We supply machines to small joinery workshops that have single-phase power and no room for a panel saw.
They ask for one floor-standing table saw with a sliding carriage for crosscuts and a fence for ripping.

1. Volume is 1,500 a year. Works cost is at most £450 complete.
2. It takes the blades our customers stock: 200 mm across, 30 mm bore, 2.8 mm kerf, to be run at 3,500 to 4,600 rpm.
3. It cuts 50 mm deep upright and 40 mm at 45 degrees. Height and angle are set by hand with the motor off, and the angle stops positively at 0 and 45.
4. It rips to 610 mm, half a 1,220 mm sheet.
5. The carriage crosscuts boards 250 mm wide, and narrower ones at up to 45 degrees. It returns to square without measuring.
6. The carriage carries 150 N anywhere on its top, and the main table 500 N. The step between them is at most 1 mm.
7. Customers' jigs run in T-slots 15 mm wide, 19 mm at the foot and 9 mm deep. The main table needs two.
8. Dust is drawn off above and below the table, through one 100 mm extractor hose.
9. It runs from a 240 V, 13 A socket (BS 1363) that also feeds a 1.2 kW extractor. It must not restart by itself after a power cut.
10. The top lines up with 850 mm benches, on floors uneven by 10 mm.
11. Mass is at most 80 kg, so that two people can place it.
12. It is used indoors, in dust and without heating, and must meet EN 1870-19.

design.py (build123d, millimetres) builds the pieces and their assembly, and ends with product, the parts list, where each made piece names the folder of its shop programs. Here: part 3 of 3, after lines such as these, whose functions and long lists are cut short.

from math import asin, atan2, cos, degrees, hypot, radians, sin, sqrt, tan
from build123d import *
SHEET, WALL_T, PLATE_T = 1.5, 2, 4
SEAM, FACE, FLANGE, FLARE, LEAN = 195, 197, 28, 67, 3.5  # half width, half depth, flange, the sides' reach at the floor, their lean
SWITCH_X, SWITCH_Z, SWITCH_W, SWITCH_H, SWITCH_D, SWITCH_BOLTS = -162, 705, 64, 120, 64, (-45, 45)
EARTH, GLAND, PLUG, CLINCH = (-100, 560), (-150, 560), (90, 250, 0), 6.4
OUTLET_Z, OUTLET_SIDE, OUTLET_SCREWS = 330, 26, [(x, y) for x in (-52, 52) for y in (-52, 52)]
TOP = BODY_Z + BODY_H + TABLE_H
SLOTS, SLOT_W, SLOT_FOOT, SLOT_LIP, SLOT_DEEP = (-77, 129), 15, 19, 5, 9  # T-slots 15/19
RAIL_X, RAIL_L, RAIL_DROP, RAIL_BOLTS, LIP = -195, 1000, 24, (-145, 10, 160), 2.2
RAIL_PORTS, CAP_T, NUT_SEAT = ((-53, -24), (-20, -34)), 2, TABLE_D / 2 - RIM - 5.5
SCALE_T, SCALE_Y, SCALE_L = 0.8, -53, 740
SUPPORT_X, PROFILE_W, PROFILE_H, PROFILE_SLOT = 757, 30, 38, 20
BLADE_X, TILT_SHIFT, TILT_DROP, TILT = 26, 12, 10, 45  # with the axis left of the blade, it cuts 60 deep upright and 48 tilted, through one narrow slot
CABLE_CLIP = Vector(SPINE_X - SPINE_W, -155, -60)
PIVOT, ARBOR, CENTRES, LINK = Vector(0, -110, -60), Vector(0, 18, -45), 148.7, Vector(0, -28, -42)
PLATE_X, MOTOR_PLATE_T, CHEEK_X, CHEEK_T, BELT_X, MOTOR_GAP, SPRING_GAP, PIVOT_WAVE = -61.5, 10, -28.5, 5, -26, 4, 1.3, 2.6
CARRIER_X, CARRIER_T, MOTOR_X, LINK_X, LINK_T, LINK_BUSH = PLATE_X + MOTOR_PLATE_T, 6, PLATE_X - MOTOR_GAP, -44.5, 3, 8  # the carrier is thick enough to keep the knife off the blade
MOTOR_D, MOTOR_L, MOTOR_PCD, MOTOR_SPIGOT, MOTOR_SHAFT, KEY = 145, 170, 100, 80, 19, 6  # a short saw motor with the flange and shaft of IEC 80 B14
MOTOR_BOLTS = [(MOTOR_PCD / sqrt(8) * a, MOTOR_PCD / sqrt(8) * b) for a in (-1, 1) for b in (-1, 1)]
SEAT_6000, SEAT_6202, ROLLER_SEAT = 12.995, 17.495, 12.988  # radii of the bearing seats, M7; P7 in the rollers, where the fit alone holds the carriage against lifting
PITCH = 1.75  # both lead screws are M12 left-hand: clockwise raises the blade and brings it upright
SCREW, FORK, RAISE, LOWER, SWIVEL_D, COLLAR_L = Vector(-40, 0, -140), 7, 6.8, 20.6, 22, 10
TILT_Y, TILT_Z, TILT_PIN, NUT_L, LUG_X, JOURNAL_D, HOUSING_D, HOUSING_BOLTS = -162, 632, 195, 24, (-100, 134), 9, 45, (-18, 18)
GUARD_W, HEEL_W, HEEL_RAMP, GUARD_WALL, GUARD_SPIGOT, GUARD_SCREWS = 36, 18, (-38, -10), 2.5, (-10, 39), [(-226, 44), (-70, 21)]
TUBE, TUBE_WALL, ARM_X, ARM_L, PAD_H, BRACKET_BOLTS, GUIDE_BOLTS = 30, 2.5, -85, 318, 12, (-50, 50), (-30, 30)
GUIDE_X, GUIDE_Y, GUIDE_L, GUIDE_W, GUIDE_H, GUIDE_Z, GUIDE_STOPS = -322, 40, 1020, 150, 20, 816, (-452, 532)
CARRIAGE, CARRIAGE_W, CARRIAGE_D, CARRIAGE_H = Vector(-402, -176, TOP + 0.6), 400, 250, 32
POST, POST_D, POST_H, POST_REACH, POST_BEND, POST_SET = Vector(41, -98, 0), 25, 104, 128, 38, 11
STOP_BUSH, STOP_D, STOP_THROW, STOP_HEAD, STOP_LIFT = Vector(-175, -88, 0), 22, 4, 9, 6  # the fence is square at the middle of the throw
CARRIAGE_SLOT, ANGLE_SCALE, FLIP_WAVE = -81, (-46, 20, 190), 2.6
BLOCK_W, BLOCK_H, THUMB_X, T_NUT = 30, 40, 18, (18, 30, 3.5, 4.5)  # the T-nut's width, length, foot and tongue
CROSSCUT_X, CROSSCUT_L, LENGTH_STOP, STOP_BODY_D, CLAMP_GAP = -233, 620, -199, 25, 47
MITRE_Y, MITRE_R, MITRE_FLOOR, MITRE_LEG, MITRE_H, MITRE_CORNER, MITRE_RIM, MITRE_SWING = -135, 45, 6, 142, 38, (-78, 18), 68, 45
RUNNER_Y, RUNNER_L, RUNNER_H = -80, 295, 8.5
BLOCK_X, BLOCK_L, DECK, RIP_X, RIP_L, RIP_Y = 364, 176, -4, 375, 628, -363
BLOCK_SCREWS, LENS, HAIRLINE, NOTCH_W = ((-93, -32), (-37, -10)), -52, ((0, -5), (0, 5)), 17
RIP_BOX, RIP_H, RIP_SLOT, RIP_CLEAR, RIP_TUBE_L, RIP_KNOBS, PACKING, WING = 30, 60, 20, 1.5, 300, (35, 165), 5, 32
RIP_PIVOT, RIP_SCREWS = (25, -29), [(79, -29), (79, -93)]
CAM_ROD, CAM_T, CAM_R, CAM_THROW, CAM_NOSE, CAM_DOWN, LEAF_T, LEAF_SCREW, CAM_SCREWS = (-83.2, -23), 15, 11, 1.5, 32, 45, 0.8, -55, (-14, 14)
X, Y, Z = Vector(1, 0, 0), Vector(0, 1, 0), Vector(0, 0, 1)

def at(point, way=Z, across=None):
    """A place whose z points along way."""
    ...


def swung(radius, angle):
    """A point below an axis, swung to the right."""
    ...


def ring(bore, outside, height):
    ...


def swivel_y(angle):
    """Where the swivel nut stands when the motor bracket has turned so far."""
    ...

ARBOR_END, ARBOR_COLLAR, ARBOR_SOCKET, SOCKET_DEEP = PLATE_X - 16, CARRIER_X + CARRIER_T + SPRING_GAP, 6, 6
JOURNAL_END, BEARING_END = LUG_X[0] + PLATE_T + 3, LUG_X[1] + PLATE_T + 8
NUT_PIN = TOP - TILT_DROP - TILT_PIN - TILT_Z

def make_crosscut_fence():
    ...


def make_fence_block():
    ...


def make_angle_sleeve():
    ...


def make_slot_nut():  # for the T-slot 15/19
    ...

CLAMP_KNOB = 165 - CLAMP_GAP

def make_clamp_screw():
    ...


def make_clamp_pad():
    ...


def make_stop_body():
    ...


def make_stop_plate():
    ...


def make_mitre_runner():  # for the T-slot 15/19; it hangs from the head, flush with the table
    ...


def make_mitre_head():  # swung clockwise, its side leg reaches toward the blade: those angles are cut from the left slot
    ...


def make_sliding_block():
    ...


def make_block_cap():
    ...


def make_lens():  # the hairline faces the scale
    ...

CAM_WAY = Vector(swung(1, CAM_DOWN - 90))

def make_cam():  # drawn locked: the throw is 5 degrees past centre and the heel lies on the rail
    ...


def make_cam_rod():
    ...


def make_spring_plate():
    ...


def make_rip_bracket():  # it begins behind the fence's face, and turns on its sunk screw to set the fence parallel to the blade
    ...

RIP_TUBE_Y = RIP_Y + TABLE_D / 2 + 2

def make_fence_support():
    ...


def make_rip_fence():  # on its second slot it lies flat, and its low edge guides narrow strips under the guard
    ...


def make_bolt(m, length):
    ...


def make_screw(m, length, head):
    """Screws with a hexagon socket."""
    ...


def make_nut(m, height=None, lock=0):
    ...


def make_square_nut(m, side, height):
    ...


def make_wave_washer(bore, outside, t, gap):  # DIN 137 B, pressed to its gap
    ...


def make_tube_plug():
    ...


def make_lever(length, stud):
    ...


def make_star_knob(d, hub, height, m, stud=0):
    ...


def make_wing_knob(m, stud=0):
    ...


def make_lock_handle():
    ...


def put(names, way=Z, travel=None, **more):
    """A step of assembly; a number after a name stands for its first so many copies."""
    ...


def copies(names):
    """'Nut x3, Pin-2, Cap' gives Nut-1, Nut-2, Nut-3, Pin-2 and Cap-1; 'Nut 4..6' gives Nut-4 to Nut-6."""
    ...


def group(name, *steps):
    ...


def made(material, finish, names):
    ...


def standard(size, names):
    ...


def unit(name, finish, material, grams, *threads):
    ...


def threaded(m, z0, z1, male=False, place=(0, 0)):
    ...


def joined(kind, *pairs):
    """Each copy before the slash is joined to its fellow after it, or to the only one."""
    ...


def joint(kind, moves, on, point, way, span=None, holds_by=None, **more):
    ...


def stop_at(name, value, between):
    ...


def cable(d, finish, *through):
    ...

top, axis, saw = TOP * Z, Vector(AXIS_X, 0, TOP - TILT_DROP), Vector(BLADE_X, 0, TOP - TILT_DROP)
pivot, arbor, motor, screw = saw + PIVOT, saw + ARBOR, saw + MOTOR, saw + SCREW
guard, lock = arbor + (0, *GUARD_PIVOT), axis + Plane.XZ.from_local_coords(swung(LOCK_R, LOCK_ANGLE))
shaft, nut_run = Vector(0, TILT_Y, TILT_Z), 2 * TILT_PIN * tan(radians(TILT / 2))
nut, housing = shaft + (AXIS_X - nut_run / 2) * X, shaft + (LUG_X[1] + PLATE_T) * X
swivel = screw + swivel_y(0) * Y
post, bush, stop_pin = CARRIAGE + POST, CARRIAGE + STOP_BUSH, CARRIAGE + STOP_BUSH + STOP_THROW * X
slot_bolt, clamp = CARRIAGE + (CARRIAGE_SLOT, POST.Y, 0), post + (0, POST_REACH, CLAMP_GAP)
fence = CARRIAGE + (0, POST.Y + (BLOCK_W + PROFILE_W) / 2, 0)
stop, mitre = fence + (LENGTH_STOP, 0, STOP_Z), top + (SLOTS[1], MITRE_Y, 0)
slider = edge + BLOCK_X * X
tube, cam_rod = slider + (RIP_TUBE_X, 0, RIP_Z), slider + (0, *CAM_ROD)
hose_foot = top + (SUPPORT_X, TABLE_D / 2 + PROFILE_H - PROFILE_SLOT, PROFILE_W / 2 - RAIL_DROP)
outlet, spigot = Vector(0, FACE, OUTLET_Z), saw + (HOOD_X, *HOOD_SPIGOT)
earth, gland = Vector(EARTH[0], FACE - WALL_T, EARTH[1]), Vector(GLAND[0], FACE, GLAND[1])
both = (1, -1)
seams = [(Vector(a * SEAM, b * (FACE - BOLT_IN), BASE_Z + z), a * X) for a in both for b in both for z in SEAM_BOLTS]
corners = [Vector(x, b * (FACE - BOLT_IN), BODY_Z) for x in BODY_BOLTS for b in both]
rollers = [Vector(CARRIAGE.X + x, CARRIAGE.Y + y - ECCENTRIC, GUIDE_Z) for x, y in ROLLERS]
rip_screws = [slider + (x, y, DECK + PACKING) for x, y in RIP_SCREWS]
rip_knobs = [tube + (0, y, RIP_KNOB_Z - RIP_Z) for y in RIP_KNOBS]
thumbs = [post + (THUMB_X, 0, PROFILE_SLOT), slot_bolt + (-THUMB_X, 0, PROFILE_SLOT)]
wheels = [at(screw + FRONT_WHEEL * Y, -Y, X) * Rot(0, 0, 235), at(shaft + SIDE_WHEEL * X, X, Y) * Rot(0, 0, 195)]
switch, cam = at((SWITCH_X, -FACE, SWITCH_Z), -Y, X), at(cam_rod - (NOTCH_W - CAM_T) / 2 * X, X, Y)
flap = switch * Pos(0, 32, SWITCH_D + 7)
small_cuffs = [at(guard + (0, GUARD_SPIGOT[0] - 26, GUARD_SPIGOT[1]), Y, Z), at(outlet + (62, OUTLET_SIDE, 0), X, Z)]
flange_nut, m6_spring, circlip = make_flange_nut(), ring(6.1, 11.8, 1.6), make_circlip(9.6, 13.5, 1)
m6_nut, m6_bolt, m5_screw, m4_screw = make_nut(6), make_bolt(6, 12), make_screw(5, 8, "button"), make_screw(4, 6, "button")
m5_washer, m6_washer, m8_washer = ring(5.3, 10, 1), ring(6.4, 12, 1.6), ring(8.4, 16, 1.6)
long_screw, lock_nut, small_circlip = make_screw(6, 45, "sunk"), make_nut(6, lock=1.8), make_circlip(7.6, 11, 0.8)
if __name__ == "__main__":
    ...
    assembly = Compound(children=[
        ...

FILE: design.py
        at(post + (0, -POST_D / 2 - 12, -POST_SET), -Y) * make_screw(8, 12, "set"),  # Post screw
        Pos(clamp) * make_clamp_screw(),  # Clamp screw
        Pos(clamp) * make_clamp_pad(),  # Clamp pad
        Pos(clamp + 2.6 * Z) * small_circlip,  # Pad circlip
        Pos(clamp + CLAMP_KNOB * Z) * make_star_knob(64, 12, 35, 12),  # Clamp knob
        at(clamp + (0, -10, CLAMP_KNOB + 7), Y) * ring(1.8, 3, 20),  # Knob pin
        Pos(fence + CROSSCUT_X * X) * make_crosscut_fence(),  # Crosscut fence

        Pos(post + BLOCK_H / 2 * Z) * make_fence_block(),  # Fence block
        Pos(slot_bolt + BLOCK_H / 2 * Z) * Rot(0, 180, 0) * make_fence_block(),  # Fence block
        *[at(p - BLOCK_W / 2 * Y, -Y) * ring(6.4, 17, 3) for p in thumbs],  # Thumb washer
        *[at(p - (BLOCK_W / 2 + 3) * Y, -Y, X) * make_wing_knob(6, 40) for p in thumbs],  # Thumb screw
        *[at(p + (BLOCK_W / 2 + LIP) * Y, Y, X) * make_square_nut(6, 10, 5.2) for p in thumbs],  # Square nut
        Pos(slot_bolt - SLOT_LIP * Z) * make_slot_nut(),  # Slot nut
        Pos(slot_bolt + 0.5 * Z) * make_angle_sleeve(),  # Angle sleeve
        Pos(slot_bolt + BLOCK_H * Z) * ring(6.4, 30, 1.5),  # Angle washer
        Pos(slot_bolt + (BLOCK_H + 1.5) * Z) * Rot(0, 0, 180) * make_lever(45, 50),  # Angle lever
        at(stop, X, Y) * make_stop_body(),  # Stop body
        Pos(stop + 23 * X) * make_stop_plate(),  # Flip stop
        at(stop + (23 + PLATE_T) * X, X) * make_wave_washer(10.5, 21, 1, FLIP_WAVE),  # Wave washer
        at(stop + (23 + PLATE_T + FLIP_WAVE) * X, X) * make_nut(10, lock=3),  # Flip nut
        at(fence + (LENGTH_STOP, 0, PROFILE_H - LIP), -Z, X) * make_bolt(6, 35),  # Stop bolt
        Pos(stop + STOP_BODY_D / 2 * Z) * m6_washer,  # Stop washer
        Pos(stop + (STOP_BODY_D / 2 + 1.6) * Z) * Rot(0, 0, 115) * make_lever(63, 0),  # Stop lever

        Pos(mitre) * make_mitre_runner(),  # Mitre runner
        Pos(mitre - RUNNER_H * Z) * ring(0, 6, 14),  # Mitre pin
        Pos(mitre) * make_mitre_head(),  # Mitre head
        Pos(mitre + (0, -MITRE_R, MITRE_FLOOR)) * m8_washer,  # Mitre washer
        Pos(mitre + (0, -MITRE_R, MITRE_FLOOR + 1.6)) * make_star_knob(50, 38, 58, 8, 16),  # Mitre knob

        Pos(slider) * make_sliding_block(),  # Sliding block
        *[at(slider + x * X, X, Y) * make_block_cap() for x in (BLOCK_L / 2, -BLOCK_L / 2 - CAP_T)],  # Block cap
        *[at(slider + (a * (BLOCK_L / 2 + CAP_T), y, z), a * X) * make_screw(4, 8, "button") for a in both for y, z in BLOCK_SCREWS],  # Block cap screw
        at(slider + (LENS, SCALE_Y, DECK - 0.5), -Z, X) * make_lens(),  # Cursor lens
        at(cam_rod - (BLOCK_L / 2 - 0.5) * X, X) * make_cam_rod(),  # Cam rod
        *[at(cam_rod + (x, -16, 0), -Y) * make_screw(6, 12, "set") for x in CAM_SCREWS],  # Cam screw
        cam * make_cam(),  # Cam
        cam * Pos(0, 0, CAM_T / 2) * make_wave_washer(8.4, 15, 0.8, NOTCH_W - CAM_T),  # Cam washer
        cam * at(CAM_NOSE * CAM_WAY, CAM_WAY) * make_lock_handle(),  # Lock handle
        Pos(slider) * make_spring_plate(),  # Spring plate
        at(slider + (0, LEAF_SCREW, -10 - LEAF_T), -Z) * m4_screw,  # Spring plate screw
        Pos(slider + DECK * Z) * make_rip_bracket(),  # Rip bracket
        Pos(slider + (*RIP_PIVOT, DECK + PACKING)) * make_screw(6, 16, "sunk"),  # Rip pivot screw
        *[Pos(p) * m6_washer for p in rip_screws],  # Rip bracket washer
        *[Pos(p + 1.6 * Z) * m6_spring for p in rip_screws],  # Spring washer
        *[Pos(p + 3.2 * Z) * make_screw(6, 20, "cap") for p in rip_screws],  # Rip bracket screw
        Pos(tube) * make_fence_support(),  # Fence support
        *[at(tube + (RIP_TUBE_Y + (1 + b) * RIP_TUBE_L / 2) * Y, b * Y, X) * make_tube_plug() for b in both],  # Tube plug
        Pos(RIP_X, RIP_Y, TOP + RIP_CLEAR) * make_rip_fence(),  # Rip fence
        *[at(p - (TUBE / 2 + LIP) * X, -X, Y) * make_bolt(8, 45) for p in rip_knobs],  # Fence bolt
        *[at(p + TUBE / 2 * X, X) * m8_washer for p in rip_knobs],  # Fence washer
        *[at(p + (TUBE / 2 + 1.6) * X, X, Y) * make_wing_knob(8) for p in rip_knobs],  # Wing knob
    ])

    steel, sheet, free, extruded = "mild steel S235", "steel DC01", "free-cutting steel 11SMnPb30", "aluminium 6063-T6"
    grey, black, zinc, dark, bright, plastic = "#c9cac6 paint", "black paint", "zinc steel", "blackened steel", "anodised aluminium", "black plastic"
    motor_name, switch_name = "short single-phase saw motor 145 x 170, 240 V 1100 W 2850 rpm, with capacitor and manual-reset thermal cut-out", "no-volt release switch 240 V 16 A, two poles, with stop flap and built-in electronic motor brake, stopping within 10 s"
    lock_washer, sealed = "spring lock washer M{}, DIN 127 B".format, "ball bearing {}, sealed".format
    pieces = {  # screws of the saw unit, table, rails and cam that have no lock washer or lock nut go in with thread locker; no join says so
        **made(sheet, grey, "Side panel, Front panel, Rear panel, Front wall, Rear wall, Extension table"),
        **made(steel, grey, "Foot bar, Body tie, Shaft lug, Bearing lug"),
        **made(sheet, "#1f2a8c paint", "Right cover, Left cover, Faceplate"),
        **made(sheet, black, "Dust hood, Hood plate"),
        **made(steel, black, "Cradle, Front cheek, Rear cheek, Trunnion, Pivot ear, Link ear, Tilt fork, Screw bush, Lock boss, Hood spigot, Motor plate, Fork cheek, Pivot sleeve, "
                             "Support arm, Arm pad, Rail bracket, Rip bracket, Fence support"),
        **made("structural steel S355", black, "Clamp post"),
        **made(steel, zinc, "Pivot support, Knife carrier, Link, Knife clamp, Knife backing, Slot nut, Pointer, Mitre runner, Tilt shaft, Clamp screw"),
        **made(steel, dark, "Hose support, Flip stop, Cam"),
        **made(free, zinc, "Height screw, Pivot pin, Limit collar, Bearing housing, Eccentric nut, Angle sleeve, Cam rod, Square stop pin"),
        **made(free, dark, "Blade flange, Clamp pad, Stop body, Eccentric bush, Motor pulley"),
        **made("steel C45", dark, "Arbor, Blade hub, Roller"),
        **made("brass C360", "brass", "Swivel nut, Tilt nut"),
        **made("spring steel", "steel", "Riving knife, Spring plate"),
        **made("aluminium A356", "aluminium", "Table, Sliding table, Mitre head"),
        **made(extruded, bright, "Front rail, Rear rail, Guide rail, Crosscut fence, Fence block, Sliding block, Rip fence"),
        **made("aluminium 5052-H32", bright, "Throat strip, Table insert, Rip scale, Angle scale"),
        **made("ABS", "#f0e020 plastic", "Right guard, Left guard"),
        **made("ABS", plastic, "Dust outlet, Rail cap, Block cap"),
        **made("PA6-GF30", plastic, "Handwheel"),
        **made("acrylic", "clear", "Cursor lens"),
        **standard("ISO4017 M5x10", "Faceplate bolt"),
        **standard("ISO4017 M5x12", "Housing bolt"),
        **standard("ISO4017 M6x12", "Base bolt, Body bolt, Extension bolt, Guide bolt"),
        **standard("ISO4017 M6x16", "Rail bolt, Support bolt"),
        **standard("ISO4017 M6x20", "Pulley bolt"),
        **standard("ISO4017 M6x25", "Motor bolt"),
        **standard("ISO4017 M6x35", "Stop bolt"),
        **standard("ISO4017 M6x45", "Bracket bolt"),
        **standard("ISO4017 M8x16", "Blade bolt"),
        **standard("ISO4017 M8x30", "Knife bolt"),
        **standard("ISO4017 M8x45", "Fence bolt"),
        **standard("ISO4762 M4x16", "Handwheel screw"),
        **standard("ISO4762 M6x20", "Rip bracket screw"),
        **standard("ISO4762 M8x10", "Travel screw"),
        **standard("ISO7380 M4x6", "Pointer screw, Spring plate screw, Hood screw, Clip screw"),
        **standard("ISO7380 M4x8", "Block cap screw"),
        **standard("ISO7380 M4x10", "Link screw"),
        **standard("ISO7380 M5x8", "Cover screw"),
        **standard("ISO7380 M5x10", "Earth screw"),
        **standard("ISO7380 M5x12", "Switch screw"),
        **standard("ISO7380 M6x30", "Guard bolt"),
        **standard("ISO10642 M4x10", "Insert screw"),
        **standard("ISO10642 M6x16", "Rip pivot screw"),
        **standard("ISO10642 M6x30", "Pivot screw"),
        **standard("ISO10642 M6x40", "Roller screw"),
        **standard("ISO10642 M6x45", "Table screw, Arm screw"),
        **standard("ISO4026 M5x5", "Collar screw"),
        **standard("ISO4026 M5x8", "Knife set screw"),
        **standard("ISO4026 M6x12", "Cam screw"),
        **standard("ISO4026 M8x12", "Post screw"),
        **standard("ISO4026 M8x30", "Bush screw"),
        **standard("TAPPING 3.5x25", "Guard screw"),
        **standard("TAPPING 4.2x9.5", "Outlet screw"),
        **standard("TAPPING 4.2x13", "Rail cap screw"),
        **standard("CLINCH M5", "Clinch nut"),
        **standard("ISO4032 M5", "Earth nut"),
        **standard("ISO4032 M6", "Rail nut, Support nut"),
        **standard("ISO4032 M8", "Foot nut"),
        **standard("ISO4032 M12", "Arbor nut"),
        **standard("ISO4035 M8", "Bush nut"),
        **standard("ISO7040 M6", "Guard nut, Saddle nut"),
        **standard("ISO7040 M10", "Flip nut"),
        **standard("ISO7089 M5", "Faceplate washer"),
        **standard("ISO7089 M6", "Motor washer, Roller washer, Stop washer, Saddle washer, Guard washer, Rip bracket washer"),
        **standard("ISO7089 M8", "Travel washer, Mitre washer, Fence washer"),
        **standard("ISO2338 4x12", "Flange pin"),
        **standard("ISO2338 6x14", "Mitre pin"),
        **standard("ISO2338 8x32", "Tilt pin"),
        **{f"{place} bearing {half}": unit(sealed(size), "steel", "bearing steel 100Cr6", grams) for place, size, grams in (("Shaft", "6000-2RS", 9), ("Roller", "6000-2RS C3", 9), ("Hub", "6202-2RS", 22)) for half in ("inner", "outer")},
        **{f"{place} nut": unit("serrated flange nut M6, class 8, zinc plated, DIN 6923", zinc, "steel", 3, threaded(6, 0, 6)) for place in ("Base", "Body", "Extension", "Bracket", "Guide")},
        **{f"{place} washer": unit(lock_washer(m), zinc, "spring steel", grams) for place, m, grams in (("Earth", 5, 0.4), ("Spring", 6, 0.9), ("Knife", 8, 1.6), ("Arbor", 12, 3.8))},
        **{f"{place} washer": unit("wave spring washer DIN137 B 10.5 x 21 x 1, for M10", dark, "spring steel", 2) for place in ("Pivot", "Wave")},
        "Cam washer": unit("wave spring washer DIN137 B 8.4 x 15 x 0.8, for M8", dark, "spring steel", 0.8),
        "Disc spring": unit("disc spring of series C, 40 x 20.4 x 1, free 2.3, 1020 N when pressed to 1.3", dark, "spring steel", 7.3),
        "Foot": unit("machine foot with stud M8 x 40, base 40, 120 kg", plastic, "steel", 25, threaded(8, 13, 53, True)),
        "Switch box": unit(switch_name, plastic, "ABS", 400, *[threaded(5, 0, 12, place=(0, y)) for y in SWITCH_BOLTS]),
        "Start button": unit(switch_name, "green plastic", "ABS", 4),
        "Switch flap": unit(switch_name, "#f0e020 plastic", "ABS", 20),
        "Stop paddle": unit(switch_name, "#c0281e plastic", "ABS", 10),
        "Earth terminal": unit("crimp ring terminal M5, 1.5 mm2", "tin", "copper", 1),
        "Cable gland": unit("cable gland M16 x 1.5, nylon", plastic, "PA6", 8, threaded(16, -8, 0, True)),
        "Gland nut": unit("gland locknut M16 x 1.5, nylon", plastic, "PA6", 2, threaded(16, 0, 5)),
        "Cable clip": unit("cable clamp for an 8 mm cord", zinc, "steel", 5),
        "Mains plug": unit("mains plug BS 1363 with earth and 13 A fuse, on a cord 3 x 1.5 mm2", plastic, "PVC", 60),
        "Guard hose cuff": unit("end of an extraction hose, bore 30", "black rubber", "rubber", 15),
        "Hood hose cuff": unit("end of an extraction hose, bore 50", "black rubber", "rubber", 25),
        "Guard hose clip": unit("worm drive hose clip 25-40", zinc, "steel", 18),
        "Hood hose clip": unit("worm drive hose clip 40-60", zinc, "steel", 22),
        "Coupling nut": unit("coupling nut M6 x 30", zinc, "steel", 14, threaded(6, 0, 30)),
        "Motor spacer": unit("steel spacer 6.4 x 15 x 4", zinc, "steel", 4.5),
        "Link bush": unit("steel spacer 4.3 x 8 x 5", zinc, "steel", 1.4),
        "Link washer": unit("penny washer M4, 16 x 1.2", zinc, "steel", 1.8),
        "Thumb washer": unit("thick washer DIN 7349 M6", zinc, "steel", 4.6),
        "Lock washer": unit("large washer ISO 7093 M6", zinc, "steel", 3),
        "Blade washer": unit("large washer ISO 7093 M8", zinc, "steel", 6),
        "Pulley washer": unit("penny washer M6, 25 x 1.5", zinc, "steel", 6),
        "Angle washer": unit("penny washer M6, 30 x 1.5", dark, "steel", 8),
        "Arbor circlip": unit("shaft circlip DIN 471 15 x 1, groove 14.3 x 1.1", dark, "spring steel", 0.7),
        **{f"{place} circlip": unit("shaft circlip DIN 471 10 x 1, groove 9.6 x 1.1", dark, "spring steel", 0.4) for place in ("Shaft", "Pivot")},
        **{f"{place} circlip": unit("shaft circlip DIN 471 8 x 0.8, groove 7.6 x 0.9", dark, "spring steel", 0.2) for place in ("Pad", "Stop")},
        "Hub circlip": unit("bore circlip DIN 472 35 x 1.5, groove 37 x 1.6", dark, "spring steel", 4),
        "Knob pin": unit("slotted spring pin ISO 8752 3 x 20", dark, "spring steel", 0.7),
        "Travel nut": unit("square nut DIN 557 M8", zinc, "steel", 6, threaded(8, 0, 6.5)),
        "Square nut": unit("square nut DIN 557 M6", zinc, "steel", 3, threaded(6, 0, 5.2)),
        "Saw blade": unit("carbide tipped saw blade 200 x 30 x 2.8, 24 teeth, hardened", "steel", "tool steel", 400),
        "Motor housing": unit(motor_name, "dark grey paint", "aluminium", 9500, *[threaded(6, -12, 0, place=p) for p in MOTOR_BOLTS]),
        "Motor shaft": unit(motor_name, "steel", "steel", 520, threaded(6, 24, 40)),
        "Belt": unit("cogged wedge belt XPZ 512, 9.7 x 8", "black rubber", "rubber", 33),
        "Tube plug": unit("plug for tube 30 x 30 x 2.5", plastic, "HDPE", 5),
        "Crank handle": unit("revolving handle 19 x 54, M6 x 12", plastic, "PA6", 25, threaded(6, -12, 0, True)),
        "Lock handle": unit("taper handle 27 x 104, M8 x 11", plastic, "PA6", 70, threaded(8, -11, 0, True)),
        "Tilt lock lever": unit("clamping lever 45, M6 x 20", plastic, "zinc", 35, threaded(6, -20, 0, True)),
        "Angle lever": unit("clamping lever 45, M6 x 50", plastic, "zinc", 40, threaded(6, -50, 0, True)),
        "Stop lever": unit("clamping lever 63, tapped M6", plastic, "zinc", 45, threaded(6, 0, 10)),
        "Clamp knob": unit("lobed knob 64, M12 bush", plastic, "PA6", 70, threaded(12, 0, 19)),
        "Mitre knob": unit("lobed knob 50 with long hub, M8 x 16", plastic, "PA6", 50, threaded(8, -16, 0, True)),
        "Thumb screw": unit("wing knob 32, M6 x 40", plastic, "PA6", 15, threaded(6, -40, 0, True)),
        "Wing knob": unit("wing knob 32, M8 bush", plastic, "PA6", 12, threaded(8, 0, 14)),
    }
    for name in ("Spring plate", "Arbor circlip", "Shaft circlip", "Pivot circlip", "Pad circlip", "Stop circlip", "Hub circlip"):
        pieces[name]["flexible"] = True
    for name, m, start, end in (("Height screw", 12, (0, 0, 70), (0, 0, 130)), ("Tilt shaft", 12, (0, 0, JOURNAL_END), (0, 0, LUG_X[1] - 12)), ("Clamp screw", 12, (0, 0, 9), (0, 0, CLAMP_KNOB + 18)),
                                ("Arbor", 12, (0, 0, ARBOR_END), (0, 0, PLATE_X)), ("Stop body", 10, (0, 0, 27), (0, 0, 42)), ("Hose support", 6, (0, 0, 0), (0, 0, 20))):
        pieces[name]["threads"] = [{"male": True, "d": m, "pitch": {6: 1, 10: 1.5, 12: PITCH}[m], "from": start, "to": end}]
    for name, start, way, length in (("Swivel nut", -SWIVEL_D / 2 * X, X, SWIVEL_D), ("Tilt nut", -NUT_L / 2 * X, X, NUT_L), ("Limit collar", 0 * Z, Z, COLLAR_L), ("Clamp post", Vector(0, POST_REACH, POST_H - POST_D / 2), Z, POST_D)):
        pieces[name]["threads"] = [{"male": False, "d": 12, "pitch": PITCH, "from": start, "to": start + length * way}]

    turn = 360 / PITCH
    up, down = swivel_y(RAISE) - swivel_y(0), swivel_y(-LOWER) - swivel_y(0)
    forward, back = GUIDE_STOPS[0] + 6.5 - CARRIAGE.Y + CARRIAGE_D / 2, GUIDE_STOPS[1] - 6.5 - CARRIAGE.Y - CARRIAGE_D / 2
    rip_in, rip_out = BLADE_X + 30 - HEEL_W / 2 - RIP_X, RAIL_X + RAIL_L - BLOCK_X + BLOCK_L / 2 + 2 * CAP_T
    fork_way, tilt_way = Vector(0, *swung(1, FORK)), Vector(sin(radians(TILT / 2)), 0, cos(radians(TILT / 2)))

    inlet, clip, terminals = Vector(SWITCH_X, 10 - FACE, SWITCH_Z), saw + CABLE_CLIP + (-6, 14, 0), motor + (MOTOR_X - 74, 0, -MOTOR_D / 2 - 14)
    loop = hose_foot + (0, 24, 138)
    along_wall = ("frame", (-215, 90, 515), -Y), ("frame", (-210, -130, 560), Z)
    to_motor = ("frame", (-140, -150, 785), (1, 0, 1)), ("cradle", clip, -Z), ("cradle", clip + (-20, 12, -200), -Z), ("bracket", terminals - 36 * Y, Y)
    product = {
        "name": "Table saw with sliding carriage and rip fence",
        "yearly": 1500,
        "pieces": pieces,
        "bodies": {name: copies(members) if members else [] for name, members in {
            "frame": "Table",
            "tilt wheel": "Tilt shaft, Handwheel-2, Handwheel screw-2, Crank handle-2, Limit collar 3..4, Collar screw 3..4, Shaft bearing inner, Shaft circlip-1",
            "tilt nut": "Tilt nut, Tilt pin",
            "cradle": "Cradle, Front cheek, Rear cheek, Trunnion x2, Pivot ear, Link ear, Tilt fork, Screw bush, Pointer, Pointer screw, Lock boss, Lock washer, Dust hood, Hood plate, Hood spigot, Hood screw x2, Pivot pin, Pivot circlip x2, "
                      "Pivot washer, Link bush-1, Link washer-1, Link screw-1, Hood hose cuff-1, Hood hose clip-1, Cable clip, Clip screw",
            "tilt lock": "Tilt lock lever",
            "height wheel": "Height screw, Handwheel-1, Handwheel screw-1, Crank handle-1, Limit collar x2, Collar screw x2",
            "swivel": "Swivel nut",
            "bracket": "Motor plate, Fork cheek, Pivot sleeve, Arbor, Arbor washer, Arbor nut, Disc spring, Hub bearing inner x2, Arbor circlip, Motor housing, Motor spacer x4, Motor washer x4, "
                       "Spring washer x4, Motor bolt x4, Belt",
            "rotor": "Motor shaft, Motor pulley, Pulley washer, Spring washer-5, Pulley bolt",
            "blade": "Blade hub, Flange pin x2, Hub bearing outer x2, Hub circlip, Saw blade, Blade flange, Blade washer, Blade bolt",
            "carrier": "Knife carrier, Riving knife, Knife clamp x2, Knife set screw x4, Knife backing, Knife washer x2, Knife bolt x2, Link bush-2, Link washer-2, Link screw-2",
            "link": "Link",
            "guard": "Right guard, Left guard, Guard screw x2, Guard bolt, Guard washer, Guard nut, Guard hose cuff-1, Guard hose clip-1",
            "flap": "Switch flap, Stop paddle",
            "carriage": "Sliding table, Angle scale, Roller screw x4, Roller washer x4, Roller bearing inner x4, Eccentric nut x4, Eccentric bush, Bush screw, Bush nut, Clamp post, Post screw",
            "stop pin": "Square stop pin, Stop circlip",
            **{f"roller {k}": f"Roller-{k}, Roller bearing outer-{k}" for k in range(1, 5)},
            "clamp": "Clamp screw, Clamp pad, Pad circlip, Clamp knob, Knob pin",
            "crosscut": "Crosscut fence, Fence block-1, Thumb washer-1, Thumb screw-1, Square nut-1",
            "angle block": "Fence block-2, Thumb washer-2, Square nut-2",
            "thumb screw": "Thumb screw-2",
            "angle bolt": "Slot nut, Angle sleeve, Angle washer, Angle lever",
            "length stop": "Stop body, Wave washer, Flip nut, Stop bolt, Stop washer, Stop lever",
            "flip": "Flip stop",
            "mitre": "Mitre runner, Mitre pin, Mitre washer, Mitre knob",
            "mitre head": "Mitre head",
            "rip": "Sliding block, Block cap x2, Block cap screw x4, Cursor lens, Cam rod, Cam screw x2, Cam washer, Spring plate, Spring plate screw, Rip bracket, Rip pivot screw, Rip bracket washer x2, "
                   "Spring washer 6..7, Rip bracket screw x2, Fence support, Tube plug 3..4, Rip fence, Fence bolt x2, Fence washer x2, Wing knob x2",
            "cam": "Cam, Lock handle"}.items()},

        "joins": [
            *joined("weld", "Foot bar x2 / Side panel x2", "Body tie x2, Shaft lug, Bearing lug / Front wall", "Body tie x2 / Rear wall", "Front cheek, Rear cheek, Pivot ear / Cradle", "Trunnion-1 / Rear cheek",
                    "Trunnion-2, Pivot ear, Link ear, Tilt fork, Screw bush, Lock boss / Front cheek", "Fence support / Rip bracket",
                    "Motor plate, Fork cheek / Pivot sleeve", "Dust hood, Hood spigot / Hood plate", "Arm pad x2 / Support arm x2"),  # MIG fillets
            *joined("press", "Clinch nut x2 / Rear wall", "Clinch nut 3..8 / Front wall", "Tilt pin / Tilt nut", "Mitre pin / Mitre runner", "Knob pin / Clamp screw",
                    "Flange pin x2 / Blade hub", "Hub bearing inner x2 / Arbor", "Hub bearing outer x2 / Blade hub", "Shaft bearing inner / Tilt shaft", "Shaft bearing outer / Bearing housing", "Roller bearing outer x4 / Roller x4",
                    "Tube plug x2 / Support arm x2", "Tube plug 3..4 / Fence support", "Guard hose cuff-2, Hood hose cuff-2 / Dust outlet", "Guard hose cuff-1, Hood hose cuff-1 / Right guard, Hood spigot"),
            *joined("snap", "Arbor circlip, Hub circlip, Shaft circlip, Pad circlip, Stop circlip / Arbor, Blade hub, Tilt shaft, Clamp screw, Square stop pin", "Pivot circlip x2 / Pivot pin"),
            *joined("glue", "Rip scale / Front rail", "Angle scale / Sliding table", "Cursor lens / Sliding block"),
            *joined("clamp", "Guard hose clip x2 / Guard hose cuff x2", "Hood hose clip x2 / Hood hose cuff x2")],
        "joints": [
            joint("hinge", "tilt wheel", "frame", shaft, X, (0, nut_run * turn), after={"tilt lock": 90}),
            joint("slide", "tilt nut", "frame", nut, X, (0, nut_run)),
            joint("hinge", "cradle", "frame", axis, -Y, (0, TILT)),
            joint("screw", "tilt lock", "cradle", lock, -Y, (0, 90), pitch=1),  # a quarter turn frees the cradle; the lever could be screwed right out
            joint("hinge", "height wheel", "cradle", screw, Y, (down * turn, up * turn)),
            joint("slide", "swivel", "cradle", swivel, Y, (down, up)),
            joint("hinge", "bracket", "cradle", pivot, X, (-LOWER, RAISE)),
            joint("hinge", "rotor", "bracket", motor, X),
            joint("hinge", "blade", "bracket", arbor, X),
            joint("hinge", "carrier", "bracket", arbor, X, (-RAISE, LOWER)),
            joint("hinge", "link", "cradle", pivot + LINK, X, (-LOWER, RAISE)),
            joint("hinge", "guard", "carrier", guard, -X, (-24.4, 33), "Left guard, Riving knife", after={"height wheel": up * turn}),
            joint("hinge", "flap", "frame", flap.position, -X, (0, 100), "hand"),  # its push on the stop button stays inside the unit
            joint("slide", "carriage", "frame", CARRIAGE, Y, (forward, back)),
            *[joint("hinge", f"roller {k}", "carriage", p, Z) for k, p in enumerate(rollers, 1)],
            joint("screw", "clamp", "carriage", clamp, Z, (-CLAMP_GAP * turn, 35.5 * turn), pitch=PITCH),
            joint("slide", "stop pin", "carriage", stop_pin, Z, (0, STOP_LIFT), "hand"),
            joint("hinge", "crosscut", "carriage", post, -Z, (0, 45), "Angle lever, Fence block-2", after={"stop pin": STOP_LIFT}),  # the lever and the second thumb screw are slackened first
            joint("slide", "angle block", "crosscut", slot_bolt, -X, (0, 51)),  # with both thumb screws slack the fence also slides lengthwise
            joint("screw", "thumb screw", "angle block", thumbs[1], -Y, (0, 1800), pitch=1, comes_out=True),
            joint("slide", "angle bolt", "carriage", slot_bolt, Y, (0, 122)),
            joint("slide", "length stop", "crosscut", stop, -X, (-203, 50), "Stop body, Crosscut fence", comes_out=True),
            joint("hinge", "flip", "length stop", stop, X, (0, 180), "Wave washer, Flip stop"),
            joint("slide", "mitre", "frame", mitre, -Y, (-450, 600), comes_out=True, loose=True),
            joint("hinge", "mitre head", "mitre", mitre, Z, (-MITRE_SWING, MITRE_SWING), "Mitre knob, Mitre head"),
            joint("slide", "rip", "frame", slider, X, (rip_in, rip_out), "Spring plate, Front rail", after={"cam": 60, "mitre": 600}, comes_out=True),  # it rips 20 to 730 wide, and narrower with the fence laid flat
            joint("hinge", "cam", "rip", cam_rod, -X, (0, 62), "Cam washer, Cam")],  # locked, it stays past centre; lifted, its wave washer holds it
        "stops": [
            stop_at("tilt nut", 0, "Tilt nut, Limit collar-3"), stop_at("tilt nut", nut_run, "Tilt nut, Limit collar-4"),
            stop_at("swivel", down, "Swivel nut, Limit collar-1"), stop_at("swivel", up, "Swivel nut, Limit collar-2"),
            stop_at("carriage", forward, "Sliding table, Travel screw-1"), stop_at("carriage", back, "Sliding table, Travel screw-2"),
            stop_at("cam", 0, "Cam, Front rail"), stop_at("crosscut", 0, "Crosscut fence, Square stop pin"),
            stop_at("stop pin", 0, "Square stop pin, Eccentric bush"), stop_at("stop pin", STOP_LIFT, "Stop circlip, Eccentric bush")],
        "loops": [
            {"between": ["cradle", "tilt nut"], "type": "slot", "at": nut + NUT_PIN * Z, "axis": Y, "along": tilt_way},
            {"between": ["bracket", "swivel"], "type": "slot", "at": swivel, "axis": X, "along": fork_way},
            {"between": ["link", "carrier"], "at": arbor + LINK, "axis": X},
            {"between": ["angle block", "angle bolt"], "at": slot_bolt, "axis": Z}],
        "couples": [
            {"follows": "tilt nut", "drive": "tilt wheel", "ratio": 1 / turn, "left": True, "between": copies("Tilt nut, Tilt shaft")},
            {"follows": "swivel", "drive": "height wheel", "ratio": 1 / turn, "left": True, "between": copies("Swivel nut, Height screw")},
            {"follows": "blade", "drive": "rotor", "between": copies("Blade hub, Motor pulley"), "belt": "Belt-1"}],
        "bends": [copies("Spring plate, Cam")],
        "cables": [
            cable(35, "black rubber", ("guard", small_cuffs[0].position + 30 * Y, Y), ("frame", (187, 330, 917), X), ("frame", (397, 330, 970), (1, 0, 0.3)), ("frame", (620, 307, 1020), X), ("frame", loop, (1, 0, -0.7)),
                  ("frame", (860, 330, 800), -Z), ("frame", outlet + (92, OUTLET_SIDE, 0), -X)),
            cable(55, "black rubber", ("cradle", spigot - 38 * X, -X), ("frame", (-135, 115, 555), (-0.2, -0.3, -1)), ("frame", (-35, 70, 380), (0.7, 0.6, -1)), ("frame", outlet - 40 * Y, Y)),  # its loop follows the tilt
            cable(8, "black rubber", ("frame", Vector(PLUG) + (-25, 0, 10), -X), ("frame", (-110, 240, 250), Z), ("frame", gland + (0, 45, -40), Z), ("frame", gland + 25 * Y, -Y), ("frame", gland - 10 * Y, -Y), *along_wall, ("frame", inlet, -Y)),
            cable(8, "black rubber", ("frame", inlet, Y), *to_motor),
            cable(3, "green plastic", ("frame", gland - 10 * Y, -Y), ("frame", earth + (0, -2.45, 18), -Z)),
            cable(3, "green plastic", ("frame", earth + (0, -2.45, 18), Z), ("frame", earth + (-40, -35, 25), -X), *along_wall, *to_motor)],  # this earth is the third core of the motor's cable
        "order": [
            *[group(f"side {k}", put(f"Side panel-{k}"), put(f"Foot bar-{k}", -Z), put(f"Foot nut {2 * k - 1}..{2 * k}", -Z), put(f"Foot {2 * k - 1}..{2 * k}", -Z)) for k in (1, 2)],
            group("body", put("Front wall"), put("Shaft lug, Bearing lug", Y), put("Body tie x2", Y), put("Rear wall", Y), put("Clinch nut x2", -Y), put("Clinch nut 3..8", Y),
                  put("Earth screw", Y), put("Earth terminal", -Y), put("Earth washer", -Y), put("Earth nut", -Y), put("Cable gland", Y), put("Gland nut", -Y)),
            group("cradle", put("Cradle"), put("Front cheek", -Y), put("Rear cheek", Y), put("Trunnion-1", Y), put("Trunnion-2, Screw bush, Lock boss", -Y), put("Pivot ear", X), put("Link ear", X), put("Tilt fork", Y)),
            group("fence support", put("Rip bracket"), put("Fence support")),
            group("bracket", put("Pivot sleeve"), put("Motor plate", -X), put("Fork cheek", X)),
            group("hood", put("Hood plate"), put("Dust hood", X), put("Hood spigot", -X)),
            *[group(f"arm {k}", put(f"Support arm-{k}"), put(f"Arm pad-{k}")) for k in (1, 2)],
            group("hub", put("Blade hub"), put("Flange pin x2", X)),
            group("spindle", put("Arbor"), put("Hub bearing inner-1, Hub bearing outer-1", X), put("Hub bearing inner-2, Hub bearing outer-2", X), put("Arbor circlip", X), put("@hub", X), put("Hub circlip", -X),
                  put("Disc spring", -X), put("Knife carrier", -X)),
            group("drive", put("@bracket"), put("@spindle", X), put("Arbor washer", -X), put("Arbor nut", -X), put("Link", -Z), *[put(f"Link {part}-2", X) for part in ("bush", "washer", "screw")],
                  put("Motor spacer x4", -X), put("Motor housing, Motor shaft", -X), put("Motor washer x4", X), put("Spring washer x4", X), put("Motor bolt x4", X),
                  put("Motor pulley", X), put("Pulley washer", X), put("Spring washer-5", X), put("Pulley bolt", X),
                  put("Belt", in_place="wound")),  # the endless belt is laid over both pulleys with the motor slid up
            group("unit", put("@cradle"), put("@drive", -Z, 250), put("Pivot washer", -Z), put("Pivot pin", -X, 130), put("Pivot circlip-1", -X), put("Pivot circlip-2", X),
                  *[put(f"Link {part}-1", X) for part in ("bush", "washer", "screw")], put("Swivel nut", fork_way), put("Limit collar-1", X), put("Limit collar-2", -Z), put("Height screw", -Y, 200),
                  put("Collar screw x2", -Z), put("Saw blade", X), put("Blade flange", X), put("Blade washer", X), put("Blade bolt", X),
                  put("Knife set screw x4", -X, 15), put("Knife backing", -X, 15), put("Knife clamp-1", X), put("Riving knife", X), put("Knife clamp-2", X), put("Knife washer x2", X), put("Knife bolt x2", X), put("@hood", -Z, 200),
                  put("Hood screw-1", X), put("Hood screw-2", -Y, 10), put("Hood hose cuff-1", -X), put("Hood hose clip-1", -X), put("Pointer", -Y), put("Pointer screw", -Y), put("Cable clip", -X), put("Clip screw", -X),
                  put("Pivot support-1", Y), put("Pivot support-2", -Y)),
            group("top", put("Table"), put("@unit", -Z, 400), put("Pivot screw x4"), put("Saddle washer x4", -Z), put("Saddle nut x4", -Z), put("Rail nut x6", -Z), put("Rail bolt x3", Y), put("Rail bolt 4..6", -Y)),
            put("@side 1"), put("Front panel", -X), put("Rear panel", -X), put("@side 2", -X),
            *[put(f"Base bolt {k + 1}..{k + 3}", path=[-30 * seams[k][1], -seams[k][0].Y * Y, 600 * Z]) for k in (0, 3, 6, 9)], put("Base nut x6", X, 15), put("Base nut 7..12", -X, 15),
            put("@body"), *[put(f"Body {part}-{k}", path=[20 * way, (-p.X, -p.Y, 0), 400 * Z]) for k, p in enumerate(corners, 1) for part, way in (("bolt", Z), ("nut", -Z))],
            put("@top", path=[60 * X, 440 * Z]), put("Table screw x4"),
            group("tilt nut", put("Tilt nut"), put("Tilt pin", Y)), put("@tilt nut", path=[-20 * tilt_way, -60 * Z, 20 * Y, -400 * X]),
            group("tilt shaft", put("Tilt shaft"), put("Shaft bearing inner, Shaft bearing outer", X, 130), put("Shaft circlip-1", X, 120), put("Bearing housing", X, 130)),
            put("Limit collar 3..4", path=[-80 * Z, 20 * Y, -500 * X]), put("@tilt shaft", X, 400), put("Housing bolt x2", path=[-14 * X, 40 * Y, 300 * X]), put("Collar screw 3..4", -Z),
            put("Faceplate", -Y), put("Faceplate washer x4", -Y), put("Faceplate bolt x4", -Y), put("Lock washer", -Y), put("Tilt lock lever", -Y),
            put("Switch box, Start button, Switch flap, Stop paddle", -Y), put("Switch screw x2", Y, 40), put("Mains plug"),
            put("Dust outlet", Y), put("Outlet screw x4", Y), put("Hood hose cuff-2", -Y), put("Hood hose clip-2", -Y), put("Guard hose cuff-2", X), put("Guard hose clip-2", X),
            put("Right cover", X, 100), put("Left cover", -X, 100), put("Cover screw x2", Y), put("Cover screw 3..4", -Y), put("Cover screw 5..6", X), put("Cover screw 7..8", -X),
            *[step for k, way, w in zip((1, 2), (-Y, X), wheels) for step in (put(f"Handwheel-{k}", way), put(f"Handwheel screw-{k}", w.y_axis.direction, 25), put(f"Crank handle-{k}", way))],
            put("Front rail", X, 1000), put("Rear rail", X, 1000), put("Rip scale"),
            *[step for k in (1, 2) for step in (group(f"extension {k}", put(f"Extension table-{k}"), put(f"Extension bolt {4 * k - 3}..{4 * k - 2}", Y), put(f"Extension bolt {4 * k - 1}..{4 * k}", -Y),
                                                      put(f"Extension nut {4 * k - 3}..{4 * k - 2}", -Y), put(f"Extension nut {4 * k - 1}..{4 * k}", Y)), put(f"@extension {k}", X, 700))],
            put("Support bolt", X, 100), put("Coupling nut"), group("support", put("Hose support"), put("Support nut", -Z)), put("@support"),
            group("rip", put("Sliding block"), put("@fence support"), put("Rip pivot screw"), put("Rip bracket washer x2"), put("Spring washer 6..7"), put("Rip bracket screw x2"), put("Tube plug-3", Y), put("Tube plug-4", -Y),
                  put("Spring plate", -Z), put("Spring plate screw", -Z), put("Cam", -Y), put("Cam washer", -Y), put("Cam rod", X, 200), put("Cam screw x2", -Y), put("Lock handle", (0, CAM_WAY.X, CAM_WAY.Y)),
                  put("Cursor lens"), put("Block cap-1", X), put("Block cap-2", -X), put("Block cap screw x2", X),
                  put("Block cap screw 3..4", -X), put("Fence bolt x2", -X), put("Fence washer x2", X), put("Wing knob x2", X), put("Rip fence", Y, 700)),
            put("@rip", X, 600), put("Rail cap-1", -X), put("Rail cap-2", X), put("Rail cap screw x2", X), put("Rail cap screw 3..4", -X),
            put("@arm 1, @arm 2", -X, 200), put("Arm screw x4"), put("Tube plug x2", -X), put("Rail bracket x4", -Z), put("Bracket bolt x4", -Y), put("Bracket nut x4", Y), put("Guide bolt x8"), put("Guide nut x8", -Z),
            put("Guide rail", Y, 1100), put("Travel nut-1", -Y), put("Travel washer-1"), put("Travel screw-1"),
            *[group(f"roller {k}", put(f"Roller-{k}"), put(f"Roller bearing inner-{k}, Roller bearing outer-{k}"), put(f"Eccentric nut-{k}", -Z), put(f"Roller washer-{k}")) for k in range(1, 5)],
            group("carriage", put("Sliding table"), put("Angle scale"), put("@roller 1, @roller 2, @roller 3, @roller 4", -Z), put("Roller screw x4"), put("Eccentric bush"), put("Square stop pin"),
                  put("Stop circlip", -Z), put("Bush screw", -Y), put("Bush nut", -Y)),
            put("@carriage", Y, 900), put("Travel nut-2", Y), put("Travel washer-2"), put("Travel screw-2"),
            group("length stop", put("Stop body"), put("Flip stop", X), put("Wave washer", X), put("Flip nut", X), put("Stop bolt", -Z), put("Stop washer"), put("Stop lever")),
            group("crosscut", put("Crosscut fence"), put("Square nut x2", -X, 300), put("Fence block x2", -Y), put("Thumb washer x2", -Y), put("Thumb screw x2", -Y), put("@length stop", -X, 120)),
            put("Slot nut", -Y), put("@crosscut"), put("Angle sleeve"), put("Angle washer"), put("Angle lever"),
            group("clamp", put("Clamp post"), put("Clamp screw", Z, 100), put("Clamp pad", -Z), put("Pad circlip", -Z), put("Clamp knob"), put("Knob pin", Y)), put("@clamp", Z, 100), put("Post screw", -Y),
            put("Throat strip, Table insert"), put("Insert screw x5"),
            group("guard", put("Left guard"), put("Right guard", X), put("Guard screw x2", X), put("Guard hose cuff-1", Y), put("Guard hose clip-1", Y)), put("@guard", Z, 100), put("Guard bolt", -X), put("Guard washer", X), put("Guard nut", X),
            group("mitre", put("Mitre runner"), put("Mitre pin"), put("Mitre head"), put("Mitre washer"), put("Mitre knob")), put("@mitre", -Y, 400)],
        "show": [{"move": {"height wheel": up * turn}, "seconds": 1},
                 {"move": {"rotor": 1440, "carriage": 420}, "seconds": 2.5, "steady": True},
                 {"move": {"rotor": 2160, "carriage": 0}, "seconds": 1.2, "steady": True},
                 {"move": {"cam": 60, "tilt lock": 90}, "seconds": 0.4},
                 {"move": {"rip": 200, "tilt wheel": nut_run * turn}, "seconds": 1.5}],
        "tolerances": {name: {"features": [{"at": (0, 0, z), "d": 2 * seat, "size": "JS7"}]} for name, z, seat in (("Blade hub", BELT_X, SEAT_6202), ("Roller", 0, ROLLER_SEAT))},  # these outer rings turn under their load
        "carries": [{"on": ["Table-1"], "newtons": 500}, {"on": ["Sliding table-1"], "newtons": 150}],
        "spec": {"volts": 240, "watts": 1100, "grams": 80000, "loads": [{"joint": "rotor", "newton_metres": 3.7}],
                 "work": [{"drive": "tilt wheel", "by": "hand", "out": "cradle", "travel": TILT}, {"drive": "height wheel", "by": "hand", "out": "bracket", "travel": LOWER + RAISE}]},
    }
